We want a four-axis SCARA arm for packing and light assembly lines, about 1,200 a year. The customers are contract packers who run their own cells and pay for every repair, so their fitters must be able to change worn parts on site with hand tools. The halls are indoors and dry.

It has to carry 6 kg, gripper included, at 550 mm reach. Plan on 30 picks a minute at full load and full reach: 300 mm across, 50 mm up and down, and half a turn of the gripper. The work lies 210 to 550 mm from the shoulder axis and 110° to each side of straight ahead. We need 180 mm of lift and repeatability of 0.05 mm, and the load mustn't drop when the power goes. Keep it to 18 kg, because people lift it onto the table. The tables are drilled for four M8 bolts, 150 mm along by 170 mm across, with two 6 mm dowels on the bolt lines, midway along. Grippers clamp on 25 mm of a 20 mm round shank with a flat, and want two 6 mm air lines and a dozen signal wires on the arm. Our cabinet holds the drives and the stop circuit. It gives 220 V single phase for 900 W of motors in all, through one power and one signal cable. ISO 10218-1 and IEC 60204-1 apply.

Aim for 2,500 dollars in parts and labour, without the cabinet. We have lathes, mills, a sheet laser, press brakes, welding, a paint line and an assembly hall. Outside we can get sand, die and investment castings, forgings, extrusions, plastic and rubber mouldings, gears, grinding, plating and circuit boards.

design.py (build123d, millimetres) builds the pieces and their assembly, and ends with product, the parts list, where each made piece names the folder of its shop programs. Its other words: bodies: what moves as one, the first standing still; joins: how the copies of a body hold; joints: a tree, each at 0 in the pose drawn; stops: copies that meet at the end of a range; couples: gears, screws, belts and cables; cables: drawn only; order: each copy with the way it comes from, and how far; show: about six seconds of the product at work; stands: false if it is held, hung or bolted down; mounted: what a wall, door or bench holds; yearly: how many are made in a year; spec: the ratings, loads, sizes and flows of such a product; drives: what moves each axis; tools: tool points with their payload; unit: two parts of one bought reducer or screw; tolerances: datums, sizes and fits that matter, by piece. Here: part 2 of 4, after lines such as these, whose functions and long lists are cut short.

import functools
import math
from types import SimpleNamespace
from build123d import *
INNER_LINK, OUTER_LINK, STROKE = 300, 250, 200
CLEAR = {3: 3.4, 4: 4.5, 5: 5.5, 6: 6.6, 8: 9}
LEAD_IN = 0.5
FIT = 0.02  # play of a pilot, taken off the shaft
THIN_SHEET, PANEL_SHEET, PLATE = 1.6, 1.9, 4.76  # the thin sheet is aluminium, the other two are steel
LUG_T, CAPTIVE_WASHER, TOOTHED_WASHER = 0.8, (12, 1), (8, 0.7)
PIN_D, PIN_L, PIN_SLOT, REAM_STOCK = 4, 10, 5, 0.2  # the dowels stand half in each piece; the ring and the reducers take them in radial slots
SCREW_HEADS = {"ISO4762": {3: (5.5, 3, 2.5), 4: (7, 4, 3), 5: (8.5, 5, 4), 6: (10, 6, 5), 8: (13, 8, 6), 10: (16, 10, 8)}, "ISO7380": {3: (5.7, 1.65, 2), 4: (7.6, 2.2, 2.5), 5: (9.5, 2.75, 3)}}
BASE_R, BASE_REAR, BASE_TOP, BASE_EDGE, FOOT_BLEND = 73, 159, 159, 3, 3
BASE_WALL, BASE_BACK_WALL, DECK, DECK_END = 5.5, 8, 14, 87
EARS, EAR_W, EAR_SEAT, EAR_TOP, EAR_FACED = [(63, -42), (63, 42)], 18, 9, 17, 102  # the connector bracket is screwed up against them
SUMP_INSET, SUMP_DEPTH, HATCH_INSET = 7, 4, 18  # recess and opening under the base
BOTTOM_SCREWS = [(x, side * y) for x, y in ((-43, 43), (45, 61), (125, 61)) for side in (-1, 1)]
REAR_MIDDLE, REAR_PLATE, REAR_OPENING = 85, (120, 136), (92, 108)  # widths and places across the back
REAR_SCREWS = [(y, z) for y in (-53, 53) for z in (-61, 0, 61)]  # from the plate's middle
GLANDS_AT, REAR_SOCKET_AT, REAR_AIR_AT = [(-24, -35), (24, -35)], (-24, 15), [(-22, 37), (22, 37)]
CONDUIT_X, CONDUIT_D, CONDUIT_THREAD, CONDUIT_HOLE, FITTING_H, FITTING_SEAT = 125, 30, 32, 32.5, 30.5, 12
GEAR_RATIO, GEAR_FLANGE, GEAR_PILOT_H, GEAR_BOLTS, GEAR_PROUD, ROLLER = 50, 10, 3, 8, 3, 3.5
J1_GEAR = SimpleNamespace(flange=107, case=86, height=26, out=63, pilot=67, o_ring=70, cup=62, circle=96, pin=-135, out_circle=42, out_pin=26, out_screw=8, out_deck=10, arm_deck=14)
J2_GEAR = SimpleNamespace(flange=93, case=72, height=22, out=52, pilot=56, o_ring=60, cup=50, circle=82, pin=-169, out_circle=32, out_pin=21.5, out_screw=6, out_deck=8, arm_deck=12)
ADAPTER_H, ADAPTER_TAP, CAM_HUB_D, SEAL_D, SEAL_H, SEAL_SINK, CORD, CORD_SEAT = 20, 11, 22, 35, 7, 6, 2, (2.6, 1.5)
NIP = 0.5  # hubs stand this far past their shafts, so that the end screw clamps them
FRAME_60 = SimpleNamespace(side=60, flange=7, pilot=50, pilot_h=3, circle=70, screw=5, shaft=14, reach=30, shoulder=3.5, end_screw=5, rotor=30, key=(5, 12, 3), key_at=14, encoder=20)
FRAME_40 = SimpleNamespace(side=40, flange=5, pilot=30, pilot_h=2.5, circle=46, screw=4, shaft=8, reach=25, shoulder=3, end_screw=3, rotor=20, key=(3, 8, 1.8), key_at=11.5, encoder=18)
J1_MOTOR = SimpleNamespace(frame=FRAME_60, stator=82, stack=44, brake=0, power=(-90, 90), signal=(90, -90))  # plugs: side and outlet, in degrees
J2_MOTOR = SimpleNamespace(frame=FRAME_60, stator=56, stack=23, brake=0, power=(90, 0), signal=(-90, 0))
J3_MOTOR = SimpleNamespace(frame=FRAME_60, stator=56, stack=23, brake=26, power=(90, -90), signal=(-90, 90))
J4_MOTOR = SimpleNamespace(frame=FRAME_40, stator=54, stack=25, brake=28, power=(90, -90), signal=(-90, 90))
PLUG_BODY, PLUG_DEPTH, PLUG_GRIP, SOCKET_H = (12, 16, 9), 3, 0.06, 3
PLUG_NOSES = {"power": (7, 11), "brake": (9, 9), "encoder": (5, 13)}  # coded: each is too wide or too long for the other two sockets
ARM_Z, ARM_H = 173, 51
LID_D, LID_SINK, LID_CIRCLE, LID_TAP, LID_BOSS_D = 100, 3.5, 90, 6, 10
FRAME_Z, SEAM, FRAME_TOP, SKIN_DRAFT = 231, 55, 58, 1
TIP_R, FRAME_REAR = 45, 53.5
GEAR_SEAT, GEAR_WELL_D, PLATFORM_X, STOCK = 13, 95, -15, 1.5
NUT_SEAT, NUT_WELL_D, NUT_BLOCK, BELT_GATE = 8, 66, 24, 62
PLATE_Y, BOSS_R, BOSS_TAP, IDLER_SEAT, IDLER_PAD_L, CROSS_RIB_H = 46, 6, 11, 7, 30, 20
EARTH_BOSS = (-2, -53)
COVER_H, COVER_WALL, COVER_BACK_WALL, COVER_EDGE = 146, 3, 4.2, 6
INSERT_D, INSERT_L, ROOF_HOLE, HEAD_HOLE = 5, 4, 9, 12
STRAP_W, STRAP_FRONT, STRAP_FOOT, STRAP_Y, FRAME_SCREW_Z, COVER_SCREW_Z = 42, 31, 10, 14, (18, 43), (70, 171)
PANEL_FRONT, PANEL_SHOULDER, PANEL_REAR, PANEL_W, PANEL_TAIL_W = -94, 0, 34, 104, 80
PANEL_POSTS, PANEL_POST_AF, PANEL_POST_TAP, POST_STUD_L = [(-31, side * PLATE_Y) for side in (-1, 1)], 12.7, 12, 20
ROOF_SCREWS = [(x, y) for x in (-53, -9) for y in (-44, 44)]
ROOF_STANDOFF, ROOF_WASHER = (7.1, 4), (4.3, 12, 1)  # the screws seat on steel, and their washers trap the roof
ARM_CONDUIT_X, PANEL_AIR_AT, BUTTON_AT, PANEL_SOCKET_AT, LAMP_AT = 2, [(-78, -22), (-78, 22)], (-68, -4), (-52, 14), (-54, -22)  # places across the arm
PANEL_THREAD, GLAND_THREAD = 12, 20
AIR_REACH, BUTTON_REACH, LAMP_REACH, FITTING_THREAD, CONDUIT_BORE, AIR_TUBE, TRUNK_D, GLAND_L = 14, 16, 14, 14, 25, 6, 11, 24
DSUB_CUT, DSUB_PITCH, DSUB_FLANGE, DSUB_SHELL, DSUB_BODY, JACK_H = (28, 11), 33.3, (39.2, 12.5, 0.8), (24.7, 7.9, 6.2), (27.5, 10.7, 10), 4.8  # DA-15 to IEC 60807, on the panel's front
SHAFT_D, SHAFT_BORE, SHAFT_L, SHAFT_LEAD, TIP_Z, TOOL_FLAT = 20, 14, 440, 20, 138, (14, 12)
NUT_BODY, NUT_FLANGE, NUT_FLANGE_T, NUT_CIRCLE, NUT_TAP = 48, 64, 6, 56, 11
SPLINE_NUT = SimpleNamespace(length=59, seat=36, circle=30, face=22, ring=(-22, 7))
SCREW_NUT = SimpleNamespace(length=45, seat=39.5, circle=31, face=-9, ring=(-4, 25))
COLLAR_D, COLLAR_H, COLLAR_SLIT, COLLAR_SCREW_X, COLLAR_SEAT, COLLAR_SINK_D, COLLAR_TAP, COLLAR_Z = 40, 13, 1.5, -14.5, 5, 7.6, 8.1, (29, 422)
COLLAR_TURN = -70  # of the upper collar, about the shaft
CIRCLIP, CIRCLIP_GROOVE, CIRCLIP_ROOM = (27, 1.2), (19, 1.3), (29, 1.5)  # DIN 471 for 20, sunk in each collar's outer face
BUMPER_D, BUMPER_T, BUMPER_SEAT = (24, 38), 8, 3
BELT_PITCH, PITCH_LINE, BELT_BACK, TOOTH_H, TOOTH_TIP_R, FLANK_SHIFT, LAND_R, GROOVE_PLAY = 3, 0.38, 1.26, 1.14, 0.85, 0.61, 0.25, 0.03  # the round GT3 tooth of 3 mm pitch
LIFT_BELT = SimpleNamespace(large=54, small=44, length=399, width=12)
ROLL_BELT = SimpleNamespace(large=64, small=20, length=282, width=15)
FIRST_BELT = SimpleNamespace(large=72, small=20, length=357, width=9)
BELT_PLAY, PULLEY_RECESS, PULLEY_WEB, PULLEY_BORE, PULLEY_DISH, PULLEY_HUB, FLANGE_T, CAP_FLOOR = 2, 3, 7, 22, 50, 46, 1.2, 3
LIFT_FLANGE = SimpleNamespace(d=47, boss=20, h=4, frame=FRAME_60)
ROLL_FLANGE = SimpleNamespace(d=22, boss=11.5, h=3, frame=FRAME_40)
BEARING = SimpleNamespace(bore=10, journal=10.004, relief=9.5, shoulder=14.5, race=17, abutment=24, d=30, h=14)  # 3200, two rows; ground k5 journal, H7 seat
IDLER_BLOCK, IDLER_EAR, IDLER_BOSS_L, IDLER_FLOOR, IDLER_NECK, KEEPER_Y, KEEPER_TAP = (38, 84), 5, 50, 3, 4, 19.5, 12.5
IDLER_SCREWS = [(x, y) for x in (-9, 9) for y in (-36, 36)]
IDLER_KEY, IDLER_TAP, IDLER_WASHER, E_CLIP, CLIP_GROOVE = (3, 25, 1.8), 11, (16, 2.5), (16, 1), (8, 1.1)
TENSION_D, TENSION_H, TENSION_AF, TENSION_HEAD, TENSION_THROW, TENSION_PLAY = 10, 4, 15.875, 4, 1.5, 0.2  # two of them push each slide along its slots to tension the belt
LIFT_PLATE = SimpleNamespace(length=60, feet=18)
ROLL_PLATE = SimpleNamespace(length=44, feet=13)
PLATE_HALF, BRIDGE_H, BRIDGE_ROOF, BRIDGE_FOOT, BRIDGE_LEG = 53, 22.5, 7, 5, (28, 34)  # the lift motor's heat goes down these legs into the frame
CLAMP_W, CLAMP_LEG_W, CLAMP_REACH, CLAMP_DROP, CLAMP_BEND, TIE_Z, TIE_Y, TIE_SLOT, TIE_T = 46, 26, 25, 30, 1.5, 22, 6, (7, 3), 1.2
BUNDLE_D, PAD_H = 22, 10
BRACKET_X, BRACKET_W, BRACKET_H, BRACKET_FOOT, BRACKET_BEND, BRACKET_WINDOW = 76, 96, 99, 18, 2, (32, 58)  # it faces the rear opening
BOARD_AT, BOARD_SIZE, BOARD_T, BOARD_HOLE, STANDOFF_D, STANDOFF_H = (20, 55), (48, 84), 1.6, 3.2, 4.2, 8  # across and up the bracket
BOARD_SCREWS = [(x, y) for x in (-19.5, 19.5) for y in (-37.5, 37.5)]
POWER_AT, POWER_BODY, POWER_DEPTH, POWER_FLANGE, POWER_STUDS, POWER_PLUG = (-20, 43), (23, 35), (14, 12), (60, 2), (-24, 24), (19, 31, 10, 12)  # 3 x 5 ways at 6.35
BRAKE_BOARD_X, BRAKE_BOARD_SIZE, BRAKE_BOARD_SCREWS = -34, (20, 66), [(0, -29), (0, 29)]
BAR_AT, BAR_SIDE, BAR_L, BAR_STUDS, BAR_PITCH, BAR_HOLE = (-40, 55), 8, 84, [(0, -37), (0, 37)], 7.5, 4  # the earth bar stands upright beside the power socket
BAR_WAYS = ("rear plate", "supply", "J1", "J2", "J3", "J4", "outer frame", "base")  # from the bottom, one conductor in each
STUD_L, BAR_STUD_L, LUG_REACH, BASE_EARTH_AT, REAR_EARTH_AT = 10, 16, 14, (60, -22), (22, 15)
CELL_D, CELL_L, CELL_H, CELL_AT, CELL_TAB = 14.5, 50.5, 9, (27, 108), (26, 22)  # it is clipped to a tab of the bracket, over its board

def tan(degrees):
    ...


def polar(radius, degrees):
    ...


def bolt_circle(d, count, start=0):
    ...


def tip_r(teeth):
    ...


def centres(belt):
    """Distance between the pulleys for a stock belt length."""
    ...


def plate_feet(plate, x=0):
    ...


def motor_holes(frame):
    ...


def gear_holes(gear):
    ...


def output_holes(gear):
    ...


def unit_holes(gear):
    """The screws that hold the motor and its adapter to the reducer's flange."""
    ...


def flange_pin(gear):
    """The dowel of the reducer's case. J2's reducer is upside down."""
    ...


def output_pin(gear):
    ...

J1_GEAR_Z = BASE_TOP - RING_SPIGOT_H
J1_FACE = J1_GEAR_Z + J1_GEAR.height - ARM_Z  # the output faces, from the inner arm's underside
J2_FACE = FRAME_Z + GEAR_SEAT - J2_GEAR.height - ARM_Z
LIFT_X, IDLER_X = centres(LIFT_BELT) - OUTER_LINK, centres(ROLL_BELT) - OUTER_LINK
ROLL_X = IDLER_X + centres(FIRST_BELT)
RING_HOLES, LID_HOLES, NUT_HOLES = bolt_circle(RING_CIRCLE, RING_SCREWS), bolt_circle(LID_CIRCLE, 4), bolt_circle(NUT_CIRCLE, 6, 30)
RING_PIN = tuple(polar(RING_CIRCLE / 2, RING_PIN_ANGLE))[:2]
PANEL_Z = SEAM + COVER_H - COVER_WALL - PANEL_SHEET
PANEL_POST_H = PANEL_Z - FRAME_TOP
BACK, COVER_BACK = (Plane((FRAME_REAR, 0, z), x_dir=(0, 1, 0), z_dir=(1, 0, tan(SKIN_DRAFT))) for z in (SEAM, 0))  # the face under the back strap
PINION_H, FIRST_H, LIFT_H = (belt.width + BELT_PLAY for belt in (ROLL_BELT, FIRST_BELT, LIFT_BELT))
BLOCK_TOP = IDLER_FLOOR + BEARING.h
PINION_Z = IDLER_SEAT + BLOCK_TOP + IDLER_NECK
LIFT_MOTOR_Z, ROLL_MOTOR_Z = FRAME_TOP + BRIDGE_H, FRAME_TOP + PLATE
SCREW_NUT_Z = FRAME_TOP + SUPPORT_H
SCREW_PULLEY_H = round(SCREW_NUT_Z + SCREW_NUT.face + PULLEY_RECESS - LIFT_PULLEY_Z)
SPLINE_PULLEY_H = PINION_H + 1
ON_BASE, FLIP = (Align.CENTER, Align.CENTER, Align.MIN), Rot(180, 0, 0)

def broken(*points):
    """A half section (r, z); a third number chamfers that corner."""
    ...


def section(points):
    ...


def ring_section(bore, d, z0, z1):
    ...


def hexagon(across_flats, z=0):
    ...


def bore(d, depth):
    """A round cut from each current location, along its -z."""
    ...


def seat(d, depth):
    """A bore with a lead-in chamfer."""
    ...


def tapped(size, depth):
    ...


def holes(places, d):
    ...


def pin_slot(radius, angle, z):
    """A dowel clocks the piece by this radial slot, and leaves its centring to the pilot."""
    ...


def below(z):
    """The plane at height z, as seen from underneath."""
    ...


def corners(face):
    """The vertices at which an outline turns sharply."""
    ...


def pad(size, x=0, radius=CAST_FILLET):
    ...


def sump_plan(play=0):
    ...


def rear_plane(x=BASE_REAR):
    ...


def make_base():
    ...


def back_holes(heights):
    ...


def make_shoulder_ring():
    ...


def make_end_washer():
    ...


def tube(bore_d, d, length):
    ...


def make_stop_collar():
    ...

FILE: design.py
# ---------------------------------------------------------------- belt drives

def belt_tooth(play=0):
    """The tooth stands on x = 0 and points along -x: a round tip between two arcs struck from its root line."""
    tip, hub = Vector(TOOTH_TIP_R - TOOTH_H, 0), Vector(0, -FLANK_SHIFT)
    flank_r = TOOTH_TIP_R + (tip - hub).length + play
    with BuildSketch() as tooth:
        with BuildLine():
            joint, root = hub + (tip - hub).normalized() * flank_r, hub + polar(flank_r, 85)
            RadiusArc(joint, root, flank_r)
            RadiusArc((root.X, -root.Y), (joint.X, -joint.Y), flank_r)
            ThreePointArc(joint, (-TOOTH_H - play, 0), (joint.X, -joint.Y))
            Line(root, (root.X, -root.Y))
        make_face()
    return tooth.face()


@functools.cache
def pulley_stock(teeth):
    """The section of the toothed aluminium bar from which a pulley is turned."""
    with BuildSketch() as stock:
        Circle(tip_r(teeth))
        with PolarLocations(tip_r(teeth), teeth):
            add(belt_tooth(GROOVE_PLAY), mode=Mode.SUBTRACT)
        fillet(stock.vertices().filter_by(lambda v: Vector(v).length > tip_r(teeth) - 0.01), LAND_R)
    return stock.face()


def rim(teeth):
    """A radius just outside the teeth."""
    return tip_r(teeth) + 1


def keyway_to(shaft_d, key):
    return shaft_d / 2 + key[0] - key[2] + 0.2


def keyway(shaft_d, key, z=0):
    with BuildSketch(Plane.XY.offset(z)) as slot:
        Rectangle(keyway_to(shaft_d, key), key[0], align=(Align.MIN, Align.CENTER))
    return slot.sketch


def keyed_profile(teeth, bore_d, height):
    return broken((bore_d / 2, 0, 0.3), (rim(teeth), 0), (rim(teeth), height), (bore_d / 2, height, 0.3))


def keyed_pulley(teeth, bore_d, height, key):
    with BuildPart() as pulley:
        extrude(pulley_stock(teeth), height, dir=(0, 0, 1))
        revolve(section(keyed_profile(teeth, bore_d, height)), Axis.Z, mode=Mode.INTERSECT)
        extrude(keyway(bore_d, key), height, mode=Mode.SUBTRACT)
    return pulley.part


LIFT_MOTOR_PULLEY = (LIFT_BELT.small, FRAME_60.shaft, LIFT_H, FRAME_60.key)
ROLL_MOTOR_PULLEY = (FIRST_BELT.small, FRAME_40.shaft, FIRST_H, FRAME_40.key)
PINION_PULLEY = (ROLL_BELT.small, BEARING.bore, PINION_H, IDLER_KEY)
INTERMEDIATE_PULLEY = (FIRST_BELT.large, BEARING.bore, FIRST_H + NIP, IDLER_KEY)
SPLINE_PULLEY_PROFILE = broken((SPLINE_NUT.seat / 2, 0, LEAD_IN), (rim(ROLL_BELT.large), 0), (rim(ROLL_BELT.large), SPLINE_PULLEY_H), (PULLEY_DISH / 2, SPLINE_PULLEY_H, LEAD_IN),
                               (PULLEY_DISH / 2, PULLEY_RECESS + PULLEY_WEB), (PULLEY_BORE / 2, PULLEY_RECESS + PULLEY_WEB), (PULLEY_BORE / 2, PULLEY_RECESS), (SPLINE_NUT.seat / 2, PULLEY_RECESS))
SCREW_PULLEY_WEB = SCREW_PULLEY_H - PULLEY_RECESS - PULLEY_WEB
SCREW_PULLEY_PROFILE = broken((SCREW_NUT.seat / 2, 0, LEAD_IN), (rim(LIFT_BELT.large), 0), (rim(LIFT_BELT.large), LIFT_H), (PULLEY_HUB / 2, LIFT_H), (PULLEY_HUB / 2, SCREW_PULLEY_H, LEAD_IN),
                              (SCREW_NUT.seat / 2, SCREW_PULLEY_H, LEAD_IN), (SCREW_NUT.seat / 2, SCREW_PULLEY_H - PULLEY_RECESS), (PULLEY_BORE / 2, SCREW_PULLEY_H - PULLEY_RECESS),
                              (PULLEY_BORE / 2, SCREW_PULLEY_WEB), (SCREW_NUT.seat / 2, SCREW_PULLEY_WEB))


def make_lift_motor_pulley():
    return keyed_pulley(*LIFT_MOTOR_PULLEY)


def make_roll_motor_pulley():
    return keyed_pulley(*ROLL_MOTOR_PULLEY)


def make_pinion_pulley():
    return keyed_pulley(*PINION_PULLEY)


def make_intermediate_pulley():
    return keyed_pulley(*INTERMEDIATE_PULLEY)


def nut_pulley(profile, teeth, height, nut):
    with BuildPart() as pulley:
        extrude(pulley_stock(teeth), height, dir=(0, 0, 1))
        revolve(section(profile), Axis.Z, mode=Mode.INTERSECT)
        with Locations(*bolt_circle(nut.circle, 4)):
            Hole(CLEAR[4] / 2)
    return pulley.part


def make_spline_nut_pulley():
    return nut_pulley(SPLINE_PULLEY_PROFILE, ROLL_BELT.large, SPLINE_PULLEY_H, SPLINE_NUT)


def make_screw_nut_pulley():
    return nut_pulley(SCREW_PULLEY_PROFILE, LIFT_BELT.large, SCREW_PULLEY_H, SCREW_NUT)


def flange_profile(flange):
    """A belt flange with a boss toward the shaft's shoulder."""
    hole = flange.frame.shaft / 2 + 0.1
    return broken((hole, 0), (flange.boss / 2, 0), (flange.boss / 2, flange.h - FLANGE_T), (flange.d / 2, flange.h - FLANGE_T), (flange.d / 2, flange.h, 0.4), (hole, flange.h))


def cap_height(flange, pulley_h):
    return round(flange.frame.reach - flange.frame.shoulder - flange.h - pulley_h + NIP + CAP_FLOOR, 1)


def cap_profile(flange, pulley_h):
    """The other flange, drawn against the pulley by the screw in the shaft's end."""
    hole, top, screw, boss = flange.frame.shaft / 2 + 0.1, cap_height(flange, pulley_h), CLEAR[flange.frame.end_screw] / 2, flange.frame.shaft / 2 + 3
    return broken((hole, 0, 0.3), (flange.d / 2, 0, 0.4), (flange.d / 2, FLANGE_T), (boss, FLANGE_T), (boss, top, LEAD_IN), (screw, top), (screw, top - CAP_FLOOR), (hole, top - CAP_FLOOR))


def turned(profile):
    with BuildPart() as piece:
        revolve(section(profile), Axis.Z)
    return piece.part


def make_lift_belt_flange():
    return turned(flange_profile(LIFT_FLANGE))


def make_roll_belt_flange():
    return turned(flange_profile(ROLL_FLANGE))


def make_lift_pulley_cap():
    return turned(cap_profile(LIFT_FLANGE, LIFT_H))


def make_roll_pulley_cap():
    return turned(cap_profile(ROLL_FLANGE, FIRST_H))


# The intermediate shaft; z = 0 is the face of its belt flange
CLIP_Z = -IDLER_NECK - BEARING.h - 0.05
PINION_FOOT, PINION_TOP = CLIP_Z - CLIP_GROOVE[1] - 1.8, PINION_H + FIRST_H
PINION_PROFILE = broken((0, PINION_FOOT), (BEARING.journal / 2, PINION_FOOT, LEAD_IN), (BEARING.journal / 2, -IDLER_NECK), (BEARING.shoulder / 2, -IDLER_NECK), (BEARING.shoulder / 2, -FLANGE_T),
                        (ROLL_FLANGE.d / 2, -FLANGE_T), (ROLL_FLANGE.d / 2, 0, 0.4), ((BEARING.bore - FIT) / 2, 0), ((BEARING.bore - FIT) / 2, PINION_TOP, LEAD_IN), (0, PINION_TOP))
IDLER_WASHER_PROFILE = broken((CLEAR[4] / 2, 0), (IDLER_WASHER[0] / 2, 0, 0.3), (IDLER_WASHER[0] / 2, IDLER_WASHER[1], 0.3), (CLEAR[4] / 2, IDLER_WASHER[1]))
TENSION_PROFILE = broken((0, -TENSION_H), (TENSION_D / 2, -TENSION_H, LEAD_IN), (TENSION_D / 2, 0), (TENSION_AF, 0), (TENSION_AF, TENSION_HEAD), (0, TENSION_HEAD))


def make_pulley_washer():
    return turned(IDLER_WASHER_PROFILE)


def make_tension_cam():
    """The screw's hole lies off its middle, so a 16 mm spanner moves the slide; the screw then clamps both."""
    with BuildPart() as cam:
        extrude(hexagon(TENSION_AF, -TENSION_H), TENSION_H + TENSION_HEAD)
        revolve(section(TENSION_PROFILE), Axis.Z, mode=Mode.INTERSECT)
        with Locations((0, TENSION_THROW)):
            Hole(CLEAR[4] / 2)
    return cam.part


def key_seat(shaft_d, key, z):
    with BuildSketch(Plane((shaft_d / 2 - key[2], 0, z), x_dir=(0, 0, 1), z_dir=(1, 0, 0))) as slot:
        SlotOverall(key[1], key[0])
    return slot.sketch


def make_intermediate_shaft():
    with BuildPart() as shaft:
        revolve(section(PINION_PROFILE), Axis.Z)
        revolve(ring_section(CLIP_GROOVE[0], BEARING.shoulder, CLIP_Z - CLIP_GROOVE[1], CLIP_Z), Axis.Z, mode=Mode.SUBTRACT)
        revolve(ring_section(BEARING.relief, BEARING.shoulder, -IDLER_NECK - CLIP_GROOVE[1], -IDLER_NECK), Axis.Z, mode=Mode.SUBTRACT)  # the grinding wheel's run-out
        extrude(key_seat(BEARING.bore, IDLER_KEY, PINION_TOP / 2), IDLER_KEY[0], mode=Mode.SUBTRACT)
        with Locations((0, 0, PINION_TOP)):
            tapped(4, IDLER_TAP)
    return shaft.part


def slot_ends(feet):
    """A slide has slots at its two front feet, as pairs of centres."""
    return [[(x + side * TENSION_THROW, y) for side in (-1, 1)] for x, y in feet[:2]]


def notch_ends(feet):
    """At its two rear feet it has notches for the cams, open to the side."""
    return [[(x, y + math.copysign(1, y) * run) for run in (-TENSION_THROW - TENSION_PLAY, TENSION_D)] for x, y in feet[2:]]


def slide_cuts(feet):
    with BuildSketch() as cuts:
        for ends, width in ((slot_ends(feet), CLEAR[4] + TENSION_PLAY), (notch_ends(feet), TENSION_D + TENSION_PLAY)):
            for a, b in ends:
                SlotCenterPoint((Vector(a) + Vector(b)) / 2, b, width)
    return cuts.sketch


def block_boss():
    with BuildSketch() as outline:
        SlotOverall(IDLER_BOSS_L, IDLER_BLOCK[0], rotation=90)
    return outline.face()


KEEPERS = [(0, -KEEPER_Y), (0, KEEPER_Y)]


def make_bearing_block():
    """The bearing slides in to a shoulder, and two washers hold its outer ring down."""
    with BuildPart() as block:
        extrude(pad(IDLER_BLOCK), IDLER_EAR)
        extrude(block_boss(), BLOCK_TOP)
        extrude(slide_cuts(IDLER_SCREWS), IDLER_EAR, dir=(0, 0, 1), mode=Mode.SUBTRACT)
        with Locations((0, 0, BLOCK_TOP)):
            seat(BEARING.d, BEARING.h)
            bore(BEARING.abutment, BLOCK_TOP)
            with Locations(*KEEPERS):
                tapped(4, KEEPER_TAP)
    return block.part


def roll_plate_blank():
    with BuildSketch() as blank:
        RectangleRounded(ROLL_PLATE.length, 2 * PLATE_HALF, 2)
        Circle(FRAME_40.pilot / 2 + 0.2, mode=Mode.SUBTRACT)
        add(slide_cuts(plate_feet(ROLL_PLATE)), mode=Mode.SUBTRACT)
    return blank.face()


def make_roll_motor_plate():
    with BuildPart() as plate:
        extrude(roll_plate_blank(), PLATE)
        with Locations(*motor_holes(FRAME_40)):
            Hole(FRAME_40.screw / 2)
    return plate.part


def bridge_section(stock=0):
    """Across the arm and up from the frame; stock lies under the feet and on the roof."""
    inside, outside = BRIDGE_LEG
    half = [(inside, BRIDGE_H - BRIDGE_ROOF), (inside, -stock), (PLATE_HALF, -stock), (PLATE_HALF, BRIDGE_FOOT), (outside, BRIDGE_FOOT), (outside, BRIDGE_H + stock)]
    return half + [(-y, z) for y, z in half[::-1]]


def make_lift_motor_plate():
    """A bridge over the lift belt."""
    with BuildPart() as bridge:
        with BuildSketch(Plane.YZ):
            Polygon(*bridge_section(), align=None)
        extrude(amount=LIFT_PLATE.length / 2, both=True)
        extrude(slide_cuts(plate_feet(LIFT_PLATE)), BRIDGE_FOOT, dir=(0, 0, 1), mode=Mode.SUBTRACT)
        with Locations((0, 0, BRIDGE_H)):
            seat(FRAME_60.pilot, BRIDGE_ROOF)
            with Locations(*motor_holes(FRAME_60)):
                bore(FRAME_60.screw, BRIDGE_ROOF)
    return bridge.part


def make_belt(belt):
    """The large pulley is at the origin. Teeth are drawn along the free runs only."""
    large, small, span = tip_r(belt.large), tip_r(belt.small), centres(belt)
    lean = math.degrees(math.asin((large - small) / span))
    run = span * math.cos(math.radians(lean))
    with BuildSketch() as band:
        for grow, mode in ((BELT_BACK, Mode.ADD), (0, Mode.SUBTRACT)):
            with BuildLine():
                a, b = polar(large + grow, 90 - lean), Vector(span, 0) + polar(small + grow, 90 - lean)
                ThreePointArc(a, (-large - grow, 0), (a.X, -a.Y))
                ThreePointArc(b, (span + small + grow, 0), (b.X, -b.Y))
                Line(a, b)
                Line((a.X, -a.Y), (b.X, -b.Y))
            make_face(mode=mode)
        for side in (-1, 1):
            start, way = polar(large, side * (90 - lean)), polar(1, -side * lean)
            with Locations(*[Location(start + way * BELT_PITCH * k, side * (90 - lean)) for k in range(4, int(run / BELT_PITCH) - 2)]):
                add(belt_tooth())
    with BuildPart() as piece:
        extrude(band.sketch, belt.width, dir=(0, 0, 1))
    return piece.part


# ---------------------------------------------------------------- sheet pieces

def socket_cutout(at, rotation):
    with Locations(Location(at, rotation)):
        RectangleRounded(*DSUB_CUT, 2, mode=Mode.SUBTRACT)


def jack_holes(at=(0, 0), rotation=0):
    return [tuple(Vector(at) + polar(side * DSUB_PITCH / 2, rotation))[:2] for side in (-1, 1)]


def flat(blank, thickness, taps=()):
    with BuildPart() as sheet:
        extrude(blank, thickness, dir=(0, 0, 1))
        for place in taps:
            with Locations(place):
                Hole(1.5)
    return sheet.part


def bottom_blank():
    with BuildSketch() as blank:
        add(sump_plan(0.6))
        holes(BOTTOM_SCREWS, CLEAR[4])
    return blank.face()


def rear_blank():
    with BuildSketch() as blank:
        RectangleRounded(*REAR_PLATE, 5)
        holes(REAR_SCREWS, CLEAR[4])
        holes(GLANDS_AT, GLAND_THREAD + 0.4)
        holes(REAR_AIR_AT, PANEL_THREAD + 0.4)
        holes([REAR_EARTH_AT], 4)
        socket_cutout(REAR_SOCKET_AT, 0)
    return blank.face()


def lid_blank():
    with BuildSketch() as blank:
        Circle(LID_D / 2)
        holes(LID_HOLES, CLEAR[3])
    return blank.face()


def make_bottom_plate():
    return flat(bottom_blank(), THIN_SHEET)


def make_rear_plate():
    return flat(rear_blank(), PANEL_SHEET, jack_holes(REAR_SOCKET_AT))


def make_access_lid():
    return flat(lid_blank(), THIN_SHEET)


def panel_blank():
    with BuildSketch() as blank:
        with Locations((PANEL_FRONT, 0)):
            for end, width in ((PANEL_SHOULDER, PANEL_W), (PANEL_REAR, PANEL_TAIL_W)):
                RectangleRounded(end - PANEL_FRONT, width, 8, align=(Align.MIN, Align.CENTER))
        fillet(corners(blank.face()), 3)
        holes(PANEL_POSTS, CLEAR[5])
        holes(ROOF_SCREWS, ROOF_STANDOFF[0])
        holes([(BRAKE_BOARD_X + x, y) for x, y in BRAKE_BOARD_SCREWS], STANDOFF_D)
        holes([(ARM_CONDUIT_X, 0)], CONDUIT_HOLE)
        holes([*PANEL_AIR_AT, BUTTON_AT, LAMP_AT], PANEL_THREAD + 0.4)
        socket_cutout(PANEL_SOCKET_AT, 90)
    return blank.face()


def make_user_panel():
    return flat(panel_blank(), PANEL_SHEET, jack_holes(PANEL_SOCKET_AT, 90))


def make_panel_post():
    with BuildPart() as post:
        extrude(hexagon(PANEL_POST_AF), PANEL_POST_H)
        with Locations(Plane.XY.offset(PANEL_POST_H), below(0)):
            tapped(5, PANEL_POST_TAP)
    return post.part


# The back strap's top lies on the roof at z = 0, and its leg follows the cover's back
STRAP_BEND_R, STRAP_ANGLE = COVER_EDGE - 1, 90 - SKIN_DRAFT
STRAP_SETBACK = STRAP_BEND_R * tan(STRAP_ANGLE / 2)
STRAP_BEND_X = FRAME_REAR - COVER_H * tan(SKIN_DRAFT) - STRAP_SETBACK
STRAP_LEG = COVER_H + SEAM - STRAP_FOOT - STRAP_SETBACK
STRAP_HOLES = [(COVER_H / math.cos(math.radians(SKIN_DRAFT)) - z - STRAP_SETBACK, y) for y, z in back_holes(FRAME_SCREW_Z + COVER_SCREW_Z)]


def strap_top():
    with BuildSketch() as top:
        with Locations((STRAP_FRONT, 0)):
            Rectangle(STRAP_BEND_X - STRAP_FRONT, STRAP_W, align=(Align.MIN, Align.CENTER))
        fillet(top.vertices().group_by(Axis.X)[0], 4)
    return top.face()


def leg(length, width, radius):
    with BuildSketch() as blank:
        Rectangle(length, width, align=(Align.MIN, Align.CENTER))
        fillet(blank.vertices().group_by(Axis.X)[-1], radius)
    return blank.face()


def strap_leg():
    with BuildSketch() as blank:
        add(leg(STRAP_LEG, STRAP_W, 4))
        holes(STRAP_HOLES, CLEAR[4] + 0.3)
    return blank.face()


def folded(top, flange, thickness, x, width, radius, angle):
    """A sheet on z = 0 with one flange, bent down from x."""
    hinge = Axis((x, 0, -radius), (0, 1, 0))
    with BuildPart() as sheet:
        extrude(top, thickness, dir=(0, 0, 1))
        with BuildSketch(Plane.YZ.offset(x)):
            Rectangle(width, thickness, align=(Align.CENTER, Align.MIN))
        revolve(axis=hinge, revolution_arc=angle)
        add(Solid.extrude(Pos(x, 0, 0) * flange, (0, 0, thickness)).rotate(hinge, angle))
    return sheet.part


def make_back_strap():
    return folded(strap_top(), strap_leg(), THIN_SHEET, STRAP_BEND_X, STRAP_W, STRAP_BEND_R, STRAP_ANGLE)


def clamp_foot():
    with BuildSketch() as blank:
        Circle(CLAMP_W / 2)
        Rectangle(CLAMP_REACH, CLAMP_LEG_W, align=(Align.MIN, Align.CENTER))
        holes([(0, 0)], CONDUIT_HOLE)
    return blank.face()


def clamp_leg():
    with BuildSketch() as blank:
        add(leg(CLAMP_DROP, CLAMP_LEG_W, 3))
        with Locations(*[(TIE_Z, side * TIE_Y) for side in (-1, 1)]):
            RectangleRounded(*TIE_SLOT, 1, mode=Mode.SUBTRACT)
    return blank.face()


def make_harness_clamp():
    return folded(clamp_foot(), clamp_leg(), THIN_SHEET, CLAMP_REACH, CLAMP_LEG_W, CLAMP_BEND, 90)


PAD_L, PAD_W = CLAMP_REACH + CLAMP_BEND - BUNDLE_D / 2, 2 * TIE_Y - TIE_SLOT[1]


def make_harness_pad():  # the tie draws the bundle against it
    with BuildPart() as pad:
        Box(PAD_L, PAD_W, PAD_H, align=(Align.MIN, Align.CENTER, Align.CENTER))
    return pad.part

# The connector bracket's foot is screwed under the base's ears; its own x points down, and x = 0 is the foot's underside
BRACKET_BEND_X = -PANEL_SHEET - BRACKET_BEND


def on_bracket(middle, *offsets):
    """Places across and up the bracket, in its own axes."""
    return [(-middle[1] - up, middle[0] + across) for across, up in offsets or [(0, 0)]]


def bracket_upright():
    with BuildSketch() as blank:
        with Locations(Location((BRACKET_BEND_X, 0), 180)):
            add(leg(BRACKET_H + BRACKET_BEND_X, BRACKET_W, 3))
        with Locations(*on_bracket(CELL_AT, (0, -CELL_TAB[1] / 2))):
            RectangleRounded(2 * CELL_TAB[1], CELL_TAB[0], 3)
        holes(on_bracket(BOARD_AT, *BOARD_SCREWS), STANDOFF_D)
        holes(on_bracket(POWER_AT, *[(0, up) for up in POWER_STUDS]) + on_bracket(BAR_AT, *BAR_STUDS), 4)
        for middle, (across, up), radius in ((BOARD_AT, BRACKET_WINDOW, 6), (POWER_AT, [size + 0.6 for size in POWER_BODY], 1)):
            with Locations(*on_bracket(middle)):
                RectangleRounded(up, across, radius, mode=Mode.SUBTRACT)
    return blank.face()


def bracket_foot():
    with BuildSketch() as blank:
        add(leg(BRACKET_FOOT, BRACKET_W, 3))
        holes([(BRACKET_X - BRACKET_BEND - x, y) for x, y in EARS], CLEAR[4] + 0.3)
    return blank.face()


def make_connector_bracket():
    return folded(bracket_upright(), bracket_foot(), PANEL_SHEET, BRACKET_BEND_X, BRACKET_W, BRACKET_BEND, 90)


def bare_board(size, screws):
    with BuildSketch() as blank:
        Rectangle(*size)
        holes(screws, BOARD_HOLE)
    return flat(blank.face(), BOARD_T)


def make_battery_board():
    return bare_board(BOARD_SIZE, BOARD_SCREWS)


def make_brake_board():
    return bare_board(BRAKE_BOARD_SIZE, BRAKE_BOARD_SCREWS)


# ---------------------------------------------------------------- bought drives

def make_circular_spline(gear):
    """The reducer's case: the internal gear, and the outer race of the crossed roller bearing."""
    race, top, mid = race_r(gear), gear.height - GEAR_PROUD, gear.height / 2 - 3
    with BuildPart() as case:
        revolve(section(broken((gear.cup / 2 + 0.2, -GEAR_FLANGE - GEAR_PILOT_H), (gear.pilot / 2, -GEAR_FLANGE - GEAR_PILOT_H, 0.3), (gear.pilot / 2, -GEAR_FLANGE), (gear.flange / 2, -GEAR_FLANGE, 0.4),
                               (gear.flange / 2, 0, 0.4), (gear.case / 2, 0), (gear.case / 2, top, LEAD_IN), (race + 2, top), (race + 2, top - 4), (race + 0.3, top - 4), (race + 0.3, mid + ROLLER - 0.3),
                               (race + ROLLER, mid), (race + 0.3, mid - ROLLER + 0.3), (race + 0.3, 0), (gear.cup / 2 + 0.2, 0))), Axis.Z)
        with Locations(*gear_holes(gear)):
            Hole(CLEAR[5] / 2, GEAR_FLANGE)
        with Locations(*unit_holes(gear)):
            bore(5, GEAR_FLANGE)
        extrude(pin_slot(gear.circle / 2, gear.pin, 0), -PIN_L / 2 - 1, mode=Mode.SUBTRACT)
    return case.part


def race_r(gear):
    return gear.case / 2 - 6


def make_crossed_rollers(gear):
    race, mid = race_r(gear), gear.height / 2 - 3
    return turned([(race + ROLLER, mid), (race, mid + ROLLER - 0.03), (race - ROLLER + 0.06, mid), (race, mid - ROLLER + 0.03)])


def make_output_seal(gear):
    top = gear.height - GEAR_PROUD
    return turned([(gear.out / 2 - 0.4, top - 2.5), (race_r(gear) + 2, top - 4), (race_r(gear) + 2, top), (gear.out / 2 - 0.4, top - 1.5)])


def make_flexspline(gear):
    """The thin cup, clamped to the bearing's inner race, which is the output flange."""
    race, mid, cup, floor = race_r(gear), gear.height / 2 - 3, gear.cup / 2, gear.height - gear.out_deck - 2
    shoulder = gear.height - GEAR_PROUD - 4.5
    with BuildPart() as output:
        revolve(section(broken((cup - 0.6, -GEAR_FLANGE - 2), (cup, -GEAR_FLANGE - 2), (cup, floor), (cup + 0.5, floor), (cup + 0.5, 0.5), (race - 0.3, 0.5), (race - 0.3, mid - ROLLER + 0.3), (race - ROLLER, mid),
                               (race - 0.3, mid + ROLLER - 0.3), (race - 0.3, shoulder), (gear.out / 2, shoulder), (gear.out / 2, gear.height, LEAD_IN), (0, gear.height), (0, floor), (cup - 0.6, floor))), Axis.Z)
        with Locations(*[(x, y, gear.height) for x, y in output_holes(gear)]):
            bore(gear.out_screw, gear.out_deck + 1.5)
        extrude(pin_slot(gear.out_pin, 180 / GEAR_BOLTS, gear.height), -PIN_L / 2 - 1, mode=Mode.SUBTRACT)
    return output.part


CAM_FOOT, CAM_TOP = FRAME_60.shoulder - GEAR_FLANGE - ADAPTER_H, FRAME_60.reach + NIP - GEAR_FLANGE - ADAPTER_H


def make_wave_generator(gear):
    """The cam with its flexible bearing, drawn round."""
    rim, hub = gear.cup / 2 - 0.65, CAM_HUB_D / 2
    with BuildPart() as cam:
        revolve(section(broken((FRAME_60.shaft / 2, CAM_FOOT, 0.3), (hub, CAM_FOOT, 1), (hub, -11), (rim - 7, -11), (rim - 7, -9), (rim - 2, -9), (rim - 2, -11), (rim, -11, 0.4), (rim, -2, 0.4), (rim - 2, -2),
                               (rim - 2, -4), (rim - 7, -4), (rim - 7, -2), (hub, -2), (hub, CAM_TOP), (FRAME_60.shaft / 2, CAM_TOP))), Axis.Z)
        extrude(keyway(FRAME_60.shaft, FRAME_60.key, CAM_FOOT), CAM_TOP - CAM_FOOT, mode=Mode.SUBTRACT)
    return cam.part


def motor_section(frame, z, grow=0):
    """The square of the housing, with its corners relieved for the flange screws."""
    with BuildSketch(Plane.XY.offset(z)) as outline:
        Rectangle(frame.side + grow, frame.side + grow)
        with Locations(*[tuple(polar(frame.circle / 2 + 2.5 * frame.screw, a))[:2] for a in range(45, 360, 90)]):
            Circle(3.5 * frame.screw, mode=Mode.SUBTRACT)
    return outline.sketch


def socket_place(motor, kind):
    """Where a plug seats: z points out of the motor's side, and its lead leaves along y."""
    side, outlet = motor.signal if kind == "encoder" else motor.power
    z = {"power": 14 - motor.stator, "brake": -motor.stator - motor.brake / 2, "encoder": -motor.stator - motor.brake - motor.frame.encoder / 2}[kind]
    return Rot(0, 0, side) * Plane((motor.frame.side / 2 + SOCKET_H, 0, z), x_dir=(0, -1, 0), z_dir=(1, 0, 0)).location * Rot(0, 0, outlet)


def plug_nose(kind, grip=0):
    with BuildSketch() as nose:
        Rectangle(PLUG_NOSES[kind][0] + grip, PLUG_NOSES[kind][1])
        chamfer(nose.vertices().group_by(Axis.Y)[-1], 2)  # the key
    return nose.face()


def socket(motor, kind):
    with Locations(socket_place(motor, kind)):
        Box(*PLUG_BODY[:2], SOCKET_H + 4, align=(Align.CENTER, Align.CENTER, Align.MAX))
        add(Solid.extrude(plug_nose(kind), (0, 0, -PLUG_DEPTH)), mode=Mode.SUBTRACT)


def make_stator(motor):
    """The flange's face is z = 0; the bearings are in its two end shields."""
    frame = motor.frame
    with BuildPart() as stator:
        with BuildSketch():
            Rectangle(frame.side, frame.side)
            Circle(frame.circle / 2 + frame.screw, mode=Mode.INTERSECT)
            holes(motor_holes(frame), CLEAR[frame.screw])
        extrude(amount=-frame.flange)
        extrude(motor_section(frame, -frame.flange), frame.flange - motor.stator)
        Cylinder(frame.pilot / 2, frame.pilot_h, align=ON_BASE)
        chamfer(stator.edges().group_by(Axis.Z)[-1], LEAD_IN)
        socket(motor, "power")
        revolve(section(rotor_profile(motor, 0.03, 0.5)), Axis.Z, mode=Mode.SUBTRACT)
    return stator.part


def rotor_profile(motor, play=0, gap=0):
    frame, middle = motor.frame, -motor.stator / 2
    journal, drum, tail = frame.shaft / 2 + 1.5 + play, frame.rotor / 2 + gap, -motor.stator - motor.brake - 8 - gap
    return [(0, tail), (frame.shaft / 3 + play, tail), (frame.shaft / 3 + play, -motor.stator + 8 - play), (journal, -motor.stator + 8 - play), (journal, middle - motor.stack / 2 - play),
            (drum, middle - motor.stack / 2 - play), (drum, middle + motor.stack / 2 + play), (journal, middle + motor.stack / 2 + play), (journal, frame.shoulder), (0, frame.shoulder)]


def make_rotor(motor):
    frame = motor.frame
    with BuildPart() as rotor:
        revolve(section(rotor_profile(motor)), Axis.Z)
        Cylinder(frame.shaft / 2, frame.reach, align=ON_BASE)
        chamfer(rotor.edges().group_by(Axis.Z)[-1], LEAD_IN)
        extrude(key_seat(frame.shaft, frame.key, frame.key_at), frame.key[0], mode=Mode.SUBTRACT)
        with Locations((0, 0, frame.reach)):
            bore(frame.end_screw, 2.4 * frame.end_screw)
    return rotor.part


def make_brake(motor):
    with BuildPart() as brake:
        extrude(motor_section(motor.frame, -motor.stator), -motor.brake)
        socket(motor, "brake")
        Hole(motor.frame.shaft / 3 + 0.5)
    return brake.part


def make_encoder(motor):
    frame, top = motor.frame, -motor.stator - motor.brake
    with BuildPart() as encoder:
        with BuildSketch(Plane.XY.offset(top)):
            Circle(frame.side / 2 - 2)
        extrude(amount=-frame.encoder)
        chamfer(encoder.edges().group_by(Axis.Z)[0], 2)
        socket(motor, "encoder")
        with Locations((0, 0, top)):
            bore(frame.rotor, frame.encoder / 2 + 2)
    return encoder.part


def make_motor_plug(kind):
    with BuildPart() as plug:
        Box(*PLUG_BODY, align=ON_BASE)
        chamfer(plug.edges().group_by(Axis.Z)[-1], 1)
        extrude(plug_nose(kind, PLUG_GRIP), PLUG_DEPTH, dir=(0, 0, -1))
    return plug.part


def make_key(key):
    with BuildPart() as piece:
        extrude(key_seat(2 * key[2], key, 0), key[0])
    return piece.part


def ball_tracks(z, grow=0):
    with BuildSketch(Plane.XY.offset(z)) as tracks:
        with PolarLocations(SHAFT_D / 2 + 0.4, 4, 45):
            Circle(1.5 + grow)
    return tracks.sketch


def make_spline_shaft():
    """The ground helical groove is left off, simplified. The tool end is 20 h7 with a flat; the ball tracks run out at the top."""
    with BuildPart() as shaft:
        revolve(section(broken((SHAFT_BORE / 2, 0), (SHAFT_D / 2, 0, LEAD_IN), (SHAFT_D / 2, SHAFT_L, LEAD_IN), (SHAFT_BORE / 2, SHAFT_L))), Axis.Z)
        extrude(ball_tracks(COLLAR_Z[0] + CIRCLIP_ROOM[1]), SHAFT_L, mode=Mode.SUBTRACT)
        for z in (COLLAR_Z[0] + CIRCLIP_ROOM[1] - CIRCLIP_GROOVE[1], COLLAR_Z[1] + COLLAR_H - CIRCLIP_ROOM[1]):
            revolve(ring_section(CIRCLIP_GROOVE[0], SHAFT_D + 1, z, z + CIRCLIP_GROOVE[1]), Axis.Z, mode=Mode.SUBTRACT)
        with Locations((0, 1 - SHAFT_D / 2, TOOL_FLAT[0])):
            Box(SHAFT_D, 2, TOOL_FLAT[1], align=(Align.CENTER, Align.MAX, Align.CENTER), mode=Mode.SUBTRACT)
    return shaft.part


def nut_race(nut, play=0):
    """The collar on a rotary nut by which its support bearing holds it."""
    z0, z1 = nut.ring
    return [(0, z0 - 1), (nut.seat / 2 + play, z0 - 1), (nut.seat / 2 + play, z0 + 5 - play), (NUT_BODY / 2 - 2.5 + play, z0 + 5 - play),
            (NUT_BODY / 2 - 2.5 + play, z1 - 5 + play), (nut.seat / 2 + play, z1 - 5 + play), (nut.seat / 2 + play, z1 + 1), (0, z1 + 1)]


def make_nut_ring(nut):
    """The flanged outer ring; z = 0 is the face on which it seats."""
    z0, z1 = nut.ring
    with BuildPart() as ring:
        revolve(section(broken((0, z0), (NUT_BODY / 2, z0, LEAD_IN), (NUT_BODY / 2, z1, 0.3), (0, z1))), Axis.Z)
        Cylinder(NUT_FLANGE / 2, NUT_FLANGE_T, align=ON_BASE)
        revolve(section(nut_race(nut, 0.03)), Axis.Z, mode=Mode.SUBTRACT)
        with Locations(*NUT_HOLES):
            Hole(CLEAR[4] / 2)
    return ring.part


def make_rotary_nut(nut):
    foot = min(nut.face, nut.face - math.copysign(nut.length, nut.face))
    with BuildPart() as piece:
        revolve(section(broken((0, foot), (nut.seat / 2, foot, LEAD_IN), (nut.seat / 2, foot + nut.length, LEAD_IN), (0, foot + nut.length))), Axis.Z)
        revolve(section(nut_race(nut)), Axis.Z)
        Hole(SHAFT_D / 2 + 0.03)
        if nut is SPLINE_NUT:
            extrude(ball_tracks(foot, -0.03), nut.length)
        with Locations(Plane.XY.offset(nut.face) if nut.face > 0 else below(nut.face)), Locations(*bolt_circle(nut.circle, 4)):
            bore(4, NUT_TAP)
    return piece.part


def make_bearing_outer():
    hole = BEARING.race / 2 + 0.03
    return turned(broken((hole, 0), (BEARING.d / 2, 0, LEAD_IN), (BEARING.d / 2, BEARING.h, LEAD_IN), (hole, BEARING.h)))


def make_bearing_inner():
    return tube(BEARING.bore, BEARING.race, BEARING.h)


def make_o_ring(gear):
    with BuildPart() as ring:
        Torus((gear.o_ring + CORD) / 2, CORD / 2)
    return ring.part


def make_shaft_seal():
    inside, outside = CAM_HUB_D / 2, SEAL_D / 2
    return turned([(inside + 1.5, 0), (outside, 0), (outside, SEAL_H), (outside - 1.5, SEAL_H), (outside - 1.5, 1.5), (inside + 2.5, 1.5), (inside + 2, SEAL_H - 1), (inside, SEAL_H - 1), (inside, SEAL_H - 2)])


# ---------------------------------------------------------------- bought fittings; z = 0 is the face that bears on the panel

def make_conduit_fitting():
    with BuildPart() as fitting:
        extrude(hexagon(46), 4.5)
        Cylinder(22.5, FITTING_H, align=ON_BASE)
        fillet(fitting.edges().group_by(Axis.Z)[-1], 4.5)
        revolve(ring_section(0, CONDUIT_THREAD, -FITTING_THREAD, 0), Axis.Z)
        Hole(CONDUIT_BORE / 2)
        with Locations((0, 0, FITTING_H)):
            bore(CONDUIT_D + 0.2, FITTING_H - FITTING_SEAT)
    return fitting.part


def make_cable_gland():
    with BuildPart() as gland:
        revolve(ring_section(0, GLAND_THREAD, -10, 10), Axis.Z)
        extrude(hexagon(24), 3.5)
        extrude(hexagon(24, 7), 11)
        revolve(ring_section(0, 24, 18, GLAND_L), Axis.Z)
        fillet(gland.edges().group_by(Axis.Z)[-1], 4.5)
        Hole(TRUNK_D / 2)
    return gland.part


def panel_fitting(thread, reach, across_flats, d, height, through=0):
    with BuildPart() as fitting:
        extrude(hexagon(across_flats), height / 2)
        Cylinder(d / 2, height, align=ON_BASE)
        chamfer(fitting.edges().group_by(Axis.Z)[-1], 0.8)
        revolve(ring_section(0, thread, -reach, 0), Axis.Z)
        if through:
            Hole(through / 2)
    return fitting.part


def make_air_fitting():
    return panel_fitting(PANEL_THREAD, AIR_REACH, 14, 12, 11, AIR_TUBE)


def make_brake_button():
    return panel_fitting(PANEL_THREAD, BUTTON_REACH, 14, 9, 10)


def make_lamp():
    return panel_fitting(PANEL_THREAD, LAMP_REACH, 15, 12, 11)


def make_user_socket():
    """DA-15; z = 0 is the back of its flange, which lies on the panel."""
    front = DSUB_FLANGE[2] + DSUB_SHELL[2]
    with BuildPart() as body:
        extrude(pad(DSUB_FLANGE[:2], radius=1.5), DSUB_FLANGE[2])
        extrude(pad(DSUB_BODY[:2], radius=2.5), -DSUB_BODY[2])
        with BuildSketch() as shell:
            Trapezoid(DSUB_SHELL[0] + 0.8, DSUB_SHELL[1], 80)
            fillet(shell.vertices(), 2.2)
        extrude(amount=front)
        with Locations(*jack_holes()):
            Hole(1.55)
        with Locations(*[(2.74 * (k - 7) / 2, 1.42 * (-1) ** (k + 1), front) for k in range(15)]):
            bore(1.1, 4)
    return body.part


def make_jack_screw():
    with BuildPart() as post:
        extrude(hexagon(4.8), JACK_H)
        revolve(ring_section(0, 3, -5, 0), Axis.Z)
        with Locations((0, 0, JACK_H)):
            bore(2.8, 4)
    return post.part


def power_nose(grip=0):
    with BuildSketch() as nose:
        Rectangle(POWER_PLUG[0] + grip, POWER_PLUG[1])
        chamfer(nose.vertices().group_by(Axis.Y)[-1], 3)  # the key
    return nose.face()


def make_power_socket():
    with BuildPart() as housing:
        extrude(Pos(0, 0, -POWER_DEPTH[0]) * pad(POWER_BODY, radius=1), sum(POWER_DEPTH))
        extrude(pad((POWER_BODY[0], POWER_FLANGE[0])), POWER_FLANGE[1])
        with Locations(*[(0, up) for up in POWER_STUDS]):
            Hole(CLEAR[4] / 2)
        extrude(Pos(0, 0, POWER_DEPTH[1]) * power_nose(), POWER_PLUG[2], dir=(0, 0, -1), mode=Mode.SUBTRACT)
        with Locations(below(-POWER_DEPTH[0])), GridLocations(6.35, 6.35, 3, 5):
            bore(4, 2)
    return housing.part


def make_power_plug():
    with BuildPart() as plug:
        extrude(pad(POWER_BODY, radius=1), POWER_PLUG[3])
        extrude(power_nose(PLUG_GRIP), POWER_PLUG[2], dir=(0, 0, -1))
    return plug.part


def make_earth_lug():
    with BuildPart() as piece:
        Cylinder(4, LUG_T, align=ON_BASE)
        Box(LUG_REACH, 4, LUG_T, align=(Align.MIN, Align.CENTER, Align.MIN))
        with Locations((LUG_REACH, 0)):
            Box(6, 4, 4, align=(Align.MAX, Align.CENTER, Align.MIN))
        Hole(2.15)
    return piece.part


def make_earth_bar():
    """It runs along y. The wires enter along x, each under a clamp screw of its own."""
    with BuildPart() as bar:
        Box(BAR_SIDE, BAR_L, BAR_SIDE, align=ON_BASE)
        with Locations(*BAR_STUDS):
            Hole(CLEAR[4] / 2)
        with GridLocations(0, BAR_PITCH, 1, len(BAR_WAYS)):
            with Locations((0, 0, BAR_SIDE / 2)):
                Cylinder(BAR_HOLE / 2, BAR_SIDE, rotation=(0, 90, 0), mode=Mode.SUBTRACT)
            with Locations((0, 0, BAR_SIDE)):
                Cylinder(3, 2.6, align=ON_BASE)
            with Locations((0, 0, BAR_SIDE + 1.5)):
                Box(BAR_SIDE, 1, 2, align=ON_BASE, mode=Mode.SUBTRACT)
    return bar.part


def make_cell():
    with BuildPart() as cell:
        with Locations((0, 0, CELL_H)):
            Cylinder(CELL_D / 2, CELL_L, rotation=(0, 90, 0))
    return cell.part


def make_cell_clip():
    with BuildPart() as clip:
        with BuildSketch(Plane.YZ):
            Rectangle(CELL_D + 4, 2, align=(Align.CENTER, Align.MIN))
            with Locations((0, CELL_H)):
                Circle(CELL_D / 2 + 1.4)
                Circle(CELL_D / 2, mode=Mode.SUBTRACT)
                Rectangle(CELL_D - 1, CELL_D, align=(Align.CENTER, Align.MIN), mode=Mode.SUBTRACT)
        extrude(amount=10, both=True)
    return clip.part


def make_cable_tie():
    """Round the bundle at the origin, and through the two slots in the clamp's leg."""
    back = CLAMP_REACH + CLAMP_BEND + THIN_SHEET
    with BuildPart() as tie:
        with BuildSketch():
            for grow, mode in ((TIE_T, Mode.ADD), (0, Mode.SUBTRACT)):
                with BuildLine():
                    side, edge = BUNDLE_D / 2 + grow, TIE_Y - TIE_SLOT[1] / 2 + grow
                    Polyline((0, side), (back - 5, edge), (back + grow, edge), (back + grow, -edge), (back - 5, -edge), (0, -side))
                    ThreePointArc((0, side), (-side, 0), (0, -side))
                make_face(mode=mode)
            with Locations((back + TIE_T, 0)):
                Rectangle(4, 6, align=(Align.MIN, Align.CENTER))
        extrude(amount=(TIE_SLOT[0] - 2.2) / 2, both=True)
    return tie.part


# ---------------------------------------------------------------- standard parts

@functools.cache
def make_screw(standard, d, length):
    head, height, key = SCREW_HEADS[standard][d]
    crown = [(head / 2, 0.9 * height), (0.45 * head, height)] if standard == "ISO4762" else [(head / 2, 0.15 * height), (0.45 * head, 0.4 * height), (0.34 * head, 0.75 * height), (0.2 * head, height)]
    with BuildPart() as screw:
        revolve(section([(0, -length), (0.39 * d, -length), (d / 2, 0.12 * d - length), (d / 2, 0), (head / 2, 0), *crown, (0, height)]), Axis.Z)
        extrude(hexagon(key, height), -0.55 * height, mode=Mode.SUBTRACT)
    return screw.part


@functools.cache
def make_nut(d, across_flats, height):
    with BuildPart() as nut:
        extrude(hexagon(across_flats), height)
        Hole(d / 2)
    return nut.part


def make_insert():
    with BuildPart() as insert:
        revolve(ring_section(4, INSERT_D, -INSERT_L, 0), Axis.Z)
    return insert.part


def make_post_stud():
    with BuildPart() as stud:
        revolve(section(broken((0, -POST_STUD_L), (2.5, -POST_STUD_L, 0.6), (2.5, 0), (0, 0))), Axis.Z)
        extrude(hexagon(2.5), -3, mode=Mode.SUBTRACT)
    return stud.part


def make_stud(length):
    with BuildPart() as stud:
        Cylinder(2, length, align=ON_BASE)
    return stud.part


def make_washer_screw(length, washer):
    """M4 with a captive washer, whose underside is z = 0."""
    with BuildPart() as screw:
        with Locations((0, 0, washer[1])):
            add(make_screw("ISO4762", 4, length))
        Cylinder(washer[0] / 2, washer[1], align=ON_BASE)
    return screw.part


def make_earth_nut():
    """M4 with a captive toothed washer, whose underside is z = 0."""
    with BuildPart() as nut:
        extrude(hexagon(7, TOOTHED_WASHER[1]), 3.2)
        Cylinder(TOOTHED_WASHER[0] / 2, TOOTHED_WASHER[1], align=ON_BASE)
        Hole(2)
    return nut.part


def make_dowel():
    return turned(broken((0, 0), (PIN_D / 2, 0, 0.4), (PIN_D / 2, PIN_L, 0.4), (0, PIN_L)))


def make_e_clip():
    with BuildPart() as clip:
        revolve(ring_section(CLIP_GROOVE[0], E_CLIP[0], 0, E_CLIP[1]), Axis.Z)
        Box(E_CLIP[0], 0.85 * CLIP_GROOVE[0], 4, align=(Align.MIN, Align.CENTER, Align.CENTER), mode=Mode.SUBTRACT)
    return clip.part


def make_circlip():
    with BuildPart() as clip:
        with BuildSketch():
            with Locations((-0.6, 0)):
                Circle(CIRCLIP_GROOVE[0] / 2 + 2)
            with Locations((CIRCLIP[0] / 2, 0)):
                Rectangle(6, 9, align=(Align.MAX, Align.CENTER))
            Circle(CIRCLIP[0] / 2, mode=Mode.INTERSECT)
            Circle(CIRCLIP_GROOVE[0] / 2, mode=Mode.SUBTRACT)
            Rectangle(CIRCLIP[0], 1.5, align=(Align.MIN, Align.CENTER), mode=Mode.SUBTRACT)
            holes([(CIRCLIP[0] / 2 - 2.4, side * 2.6) for side in (-1, 1)], 2)
        extrude(amount=CIRCLIP[1])
    return clip.part


def make_lift_buffer():
    return tube(*BUMPER_D, BUMPER_T)


# ---------------------------------------------------------------- places

inner = Pos(0, 0, ARM_Z)
elbow = Pos(-INNER_LINK, 0, ARM_Z)
outer = Pos(-INNER_LINK, 0, FRAME_Z)
quill = outer * Pos(-OUTER_LINK, 0, 0)
roof = outer * Pos(0, 0, SEAM + COVER_H)
under_panel = outer * Pos(0, 0, PANEL_Z)
panel = under_panel * Pos(0, 0, PANEL_SHEET)
back = outer * BACK.location
rear = rear_plane().location
rear_face = rear * Pos(0, 0, PANEL_SHEET)
bottom = Pos(0, 0, SUMP_DEPTH - THIN_SHEET)
bracket = Plane((BRACKET_X, 0, EAR_SEAT - PANEL_SHEET), x_dir=(0, 0, -1), z_dir=(1, 0, 0)).location
board, power, earth_bar, cell = (bracket * Pos(*on_bracket(middle)[0], z) * Rot(0, 0, 90)
                                 for middle, z in ((BOARD_AT, STANDOFF_H), (POWER_AT, PANEL_SHEET), (BAR_AT, PANEL_SHEET), (CELL_AT, PANEL_SHEET)))
brake_board = panel * Pos(BRAKE_BOARD_X, 0, -STANDOFF_H) * FLIP
j1_gear = Pos(0, 0, J1_GEAR_Z)
j2_gear = outer * Pos(0, 0, GEAR_SEAT) * FLIP
j1_motor, j2_motor = (gear * Pos(0, 0, -GEAR_FLANGE - ADAPTER_H) for gear in (j1_gear, j2_gear))
j3_motor = outer * Pos(LIFT_X, 0, LIFT_MOTOR_Z) * FLIP
j4_motor = outer * Pos(ROLL_X, 0, ROLL_MOTOR_Z) * FLIP
idler = outer * Pos(IDLER_X, 0, IDLER_SEAT)
pinion = outer * Pos(IDLER_X, 0, PINION_Z)
spline_nut, screw_nut = quill * Pos(0, 0, NUT_SEAT), quill * Pos(0, 0, SCREW_NUT_Z)
spline_pulley = spline_nut * Pos(0, 0, SPLINE_NUT.face - PULLEY_RECESS)
screw_pulley = screw_nut * Pos(0, 0, SCREW_NUT.face + PULLEY_RECESS - SCREW_PULLEY_H)
shaft = Pos(-INNER_LINK - OUTER_LINK, 0, TIP_Z)
collars = [shaft * Pos(0, 0, COLLAR_Z[0]), shaft * Pos(0, 0, COLLAR_Z[1] + COLLAR_H) * Rot(0, 0, COLLAR_TURN) * Rot(0, 180, 0)]
lids = [inner * Pos(0, 0, ARM_H - LID_SINK), elbow * Pos(0, 0, LID_SINK) * FLIP]
fittings = [Pos(CONDUIT_X, 0, BASE_TOP), panel * Pos(ARM_CONDUIT_X, 0, 0)]
clamps = [Pos(CONDUIT_X, 0, BASE_TOP - BASE_WALL - THIN_SHEET) * Rot(0, 0, 180), under_panel * Pos(ARM_CONDUIT_X, 0, -THIN_SHEET) * Rot(0, 0, 90)]
air_ports = [*(rear_face * Pos(*at) for at in REAR_AIR_AT), *(panel * Pos(*at) for at in PANEL_AIR_AT)]
user_ports = [rear_face * Pos(*REAR_SOCKET_AT), panel * Pos(*PANEL_SOCKET_AT) * Rot(0, 0, 90)]
glands = [rear_face * Pos(*at) for at in GLANDS_AT]
button, lamp = panel * Pos(*BUTTON_AT), panel * Pos(*LAMP_AT)
earths = {"outer frame": outer * Pos(*EARTH_BOSS, FRAME_TOP), "base": Pos(*BASE_EARTH_AT, BASE_TOP - DECK) * Rot(0, 0, -90) * FLIP, "rear plate": rear * Pos(*REAR_EARTH_AT) * FLIP}
behind = Pos(0, 0, -PANEL_SHEET) * FLIP
MOTORS = {"J1": (j1_motor, J1_MOTOR), "J2": (j2_motor, J2_MOTOR), "J3": (j3_motor, J3_MOTOR), "J4": (j4_motor, J4_MOTOR)}
PLUGS = {(axis, kind): place * socket_place(motor, kind) for axis, (place, motor) in MOTORS.items() for kind in ("power", "encoder", "brake") if kind != "brake" or motor.brake}


def at(place, points, z=0, turn=Location()):
    return [place * Pos(x, y, z) * turn for x, y in points]


def slide_feet(pair):
    """The tops of the front (0) or rear (1) feet of the bearing block and the two motor plates; y points away from the arm's middle."""
    slides = ((IDLER_X, IDLER_SCREWS, IDLER_SEAT + IDLER_EAR), (ROLL_X, plate_feet(ROLL_PLATE), ROLL_MOTOR_Z), (LIFT_X, plate_feet(LIFT_PLATE), FRAME_TOP + BRIDGE_FOOT))
    return [outer * Pos(middle + x, y, z) * Rot(0, 0, 180 * (y < 0)) for middle, feet, z in slides for x, y in feet[2 * pair:2 * pair + 2]]


def cap(d, length):
    return make_screw("ISO4762", d, length)


def dome(d, length):
    return make_screw("ISO7380", d, length)


def on_shaft(place, frame):
    return place * Pos(frame.shaft / 2 - frame.key[2], 0, frame.key_at)


def cap_place(place, flange, pulley_h):
    return place * Pos(0, 0, flange.frame.shoulder + flange.h + pulley_h)


if __name__ == "__main__":
    cam_washer, lid, collar, fitting, clamp, tie = make_end_washer(), make_access_lid(), make_stop_collar(), make_conduit_fitting(), make_harness_clamp(), make_cable_tie()
    large_key, seal, dowel, circlip, lift_buffer, tension_cam = make_key(FRAME_60.key), make_shaft_seal(), make_dowel(), make_circlip(), make_lift_buffer(), make_tension_cam()
    washer_screw, air_fitting, user_socket, jack_screw, earth_lug = make_washer_screw(12, CAPTIVE_WASHER), make_air_fitting(), make_user_socket(), make_jack_screw(), make_earth_lug()
    back_insert, harness_pad, gland = make_insert(), make_harness_pad(), make_cable_gland()
    panel_post, post_stud, roof_standoff, roof_washer = make_panel_post(), make_post_stud(), tube(4, *ROOF_STANDOFF), tube(*ROOF_WASHER)
    standoff, stud, bar_stud, earth_screw, earth_nut = tube(3, STANDOFF_D, STANDOFF_H), make_stud(STUD_L), make_stud(BAR_STUD_L), make_washer_screw(10, TOOTHED_WASHER), make_earth_nut()
    plugs = {kind: make_motor_plug(kind) for kind in PLUG_NOSES}
    j3_cap, j4_cap = cap_place(j3_motor, LIFT_FLANGE, LIFT_H), cap_place(j4_motor, ROLL_FLANGE, FIRST_H)
    gears, wave_tops = ((j1_gear, J1_GEAR), (j2_gear, J2_GEAR)), (j1_gear * Pos(0, 0, CAM_TOP), j2_gear * Pos(0, 0, CAM_TOP))
    dowels = [Pos(*RING_PIN, BASE_TOP), Pos(*flange_pin(J1_GEAR), J1_GEAR_Z), inner * Pos(*output_pin(J1_GEAR), J1_FACE),
              elbow * Pos(*output_pin(J2_GEAR), J2_FACE), outer * Pos(*flange_pin(J2_GEAR), GEAR_SEAT)]
    power_studs = [(0, up) for up in POWER_STUDS]
    assembly = Compound(children=[
        Location() * make_base(),  # Base-1
        Pos(0, 0, BASE_TOP) * make_shoulder_ring(),  # Shoulder ring-1
